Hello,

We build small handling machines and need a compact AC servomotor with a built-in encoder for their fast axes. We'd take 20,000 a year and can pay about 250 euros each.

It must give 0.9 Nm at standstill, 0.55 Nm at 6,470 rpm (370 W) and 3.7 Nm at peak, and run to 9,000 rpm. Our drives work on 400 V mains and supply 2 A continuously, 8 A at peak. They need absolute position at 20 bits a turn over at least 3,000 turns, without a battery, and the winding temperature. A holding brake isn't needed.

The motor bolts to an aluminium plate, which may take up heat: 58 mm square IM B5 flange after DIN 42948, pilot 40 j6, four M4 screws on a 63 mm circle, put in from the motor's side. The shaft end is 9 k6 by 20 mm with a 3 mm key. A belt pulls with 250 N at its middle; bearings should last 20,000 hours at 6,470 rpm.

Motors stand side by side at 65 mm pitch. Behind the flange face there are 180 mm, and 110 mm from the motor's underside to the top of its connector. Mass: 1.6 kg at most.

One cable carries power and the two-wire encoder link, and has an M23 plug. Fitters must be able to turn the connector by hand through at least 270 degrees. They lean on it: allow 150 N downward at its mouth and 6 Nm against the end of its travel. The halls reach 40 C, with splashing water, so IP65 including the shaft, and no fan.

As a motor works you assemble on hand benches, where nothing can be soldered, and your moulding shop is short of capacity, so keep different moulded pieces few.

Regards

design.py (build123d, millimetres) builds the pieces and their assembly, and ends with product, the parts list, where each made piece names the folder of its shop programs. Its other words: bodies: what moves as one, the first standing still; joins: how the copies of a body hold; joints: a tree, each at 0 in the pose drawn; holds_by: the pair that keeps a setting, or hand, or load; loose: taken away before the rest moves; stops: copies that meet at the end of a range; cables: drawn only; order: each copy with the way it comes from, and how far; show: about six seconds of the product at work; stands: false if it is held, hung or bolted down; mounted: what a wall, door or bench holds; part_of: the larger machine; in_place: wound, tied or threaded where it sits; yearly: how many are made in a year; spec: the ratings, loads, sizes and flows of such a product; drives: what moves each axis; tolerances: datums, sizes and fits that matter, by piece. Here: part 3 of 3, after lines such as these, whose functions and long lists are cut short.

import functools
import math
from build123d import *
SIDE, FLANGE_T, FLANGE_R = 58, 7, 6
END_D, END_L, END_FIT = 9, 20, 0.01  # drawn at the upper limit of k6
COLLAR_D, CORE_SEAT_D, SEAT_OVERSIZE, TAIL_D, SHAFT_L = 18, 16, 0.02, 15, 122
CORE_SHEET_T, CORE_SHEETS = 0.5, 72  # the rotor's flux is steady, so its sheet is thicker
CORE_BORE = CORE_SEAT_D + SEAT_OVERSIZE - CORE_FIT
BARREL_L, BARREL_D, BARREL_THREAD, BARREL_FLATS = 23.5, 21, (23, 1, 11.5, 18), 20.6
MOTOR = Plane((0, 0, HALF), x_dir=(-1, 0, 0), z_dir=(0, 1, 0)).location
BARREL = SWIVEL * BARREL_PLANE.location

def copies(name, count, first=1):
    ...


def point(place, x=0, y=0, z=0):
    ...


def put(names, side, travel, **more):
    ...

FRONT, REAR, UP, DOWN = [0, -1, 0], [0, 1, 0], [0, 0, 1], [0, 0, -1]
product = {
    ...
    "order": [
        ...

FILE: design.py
        {"group": "encoder", "steps": [
            {"put": ["Encoder body-1", "Encoder shaft-1"]}, put("Encoder coupling-1", FRONT, 15), put(copies("Coupling screw", 2, 3), FRONT, 15)]},
        {"group": "cover", "steps": [{"put": ["Rear cover-1"]}, put("Cover O-ring-1", FRONT, 10)]},
        # A mandrel clocks the stator by its slot openings.
        {"put": ["Stator housing-1"]}, put("@stator", REAR, 70), put("Insulating sleeve-1", REAR, 25),
        # Both plugs hang on the shield's loops, and are put on while it waits 50 mm back.
        put(["Phase plug-1", "Sensor plug-1"], REAR, 12), put("@shield", REAR, 50), put(copies("Case screw", 4), REAR, 60),
        # The rotor goes in from the flange side, guided between centres; a sleeve through the web backs the rear bearing by its inner ring.
        put("@rotor", FRONT, SHAFT_L + 5), put("Shaft circlip-1", REAR, 25),
        *[put(name, FRONT, 40) for name in ("Bearing spring-1", "Spring shim-1", "Front circlip-1")], put("Shaft seal-1", FRONT, 35),
        put("@encoder", REAR, 30), put("Encoder screw-1", REAR, 50), put(copies("Coupling screw", 2), REAR, 40), put("Encoder plug-1", UP, 10),
        put("@cover", REAR, 30), put(copies("Case screw", 4, 5), REAR, 35), put("Key-1", UP, 5), put("Shaft cap-1", FRONT, 25),
    ],
    "show": [
        {"move": {"cap": 35}, "seconds": 0.8}, {"move": {"swivel": 95}, "seconds": 0.8}, {"move": {"swivel": -175}, "seconds": 1.4},
        {"move": {"shaft": 1080}, "seconds": 2}, {"move": {"shaft": 720, "swivel": 0}, "seconds": 1.2},
    ],
    "tolerances": {"Rotor lamination": {"features": [{"at": [CORE_BORE / 2, 0, CORE_SHEET_T / 2], "size": "H10"}]}},  # across the lands
    "stands": False, "mounted": ["Stator housing-1"], "part_of": "servo axis of a machine",  # in use it is bolted on by its flange
    "spec": {
        "size": [SIDE, None, 99], "grams": 1400, "ip": 65, "volts": 400, "watts": 370,
        "mates": [["Stator housing-1", "PCD 63"], ["Connector barrel-1", "M23x1"]],
        "loads": [{"joint": "shaft", "newton_metres": 3.7}, {"on": "Shaft-1", "newtons": 250, "way": DOWN, "at": point(MOTOR, z=-END_L / 2)},
                  {"on": "Connector barrel-1", "newtons": 150, "way": DOWN, "at": point(BARREL, z=BARREL_L)}, {"joint": "swivel", "newton_metres": 6}],
    },
}
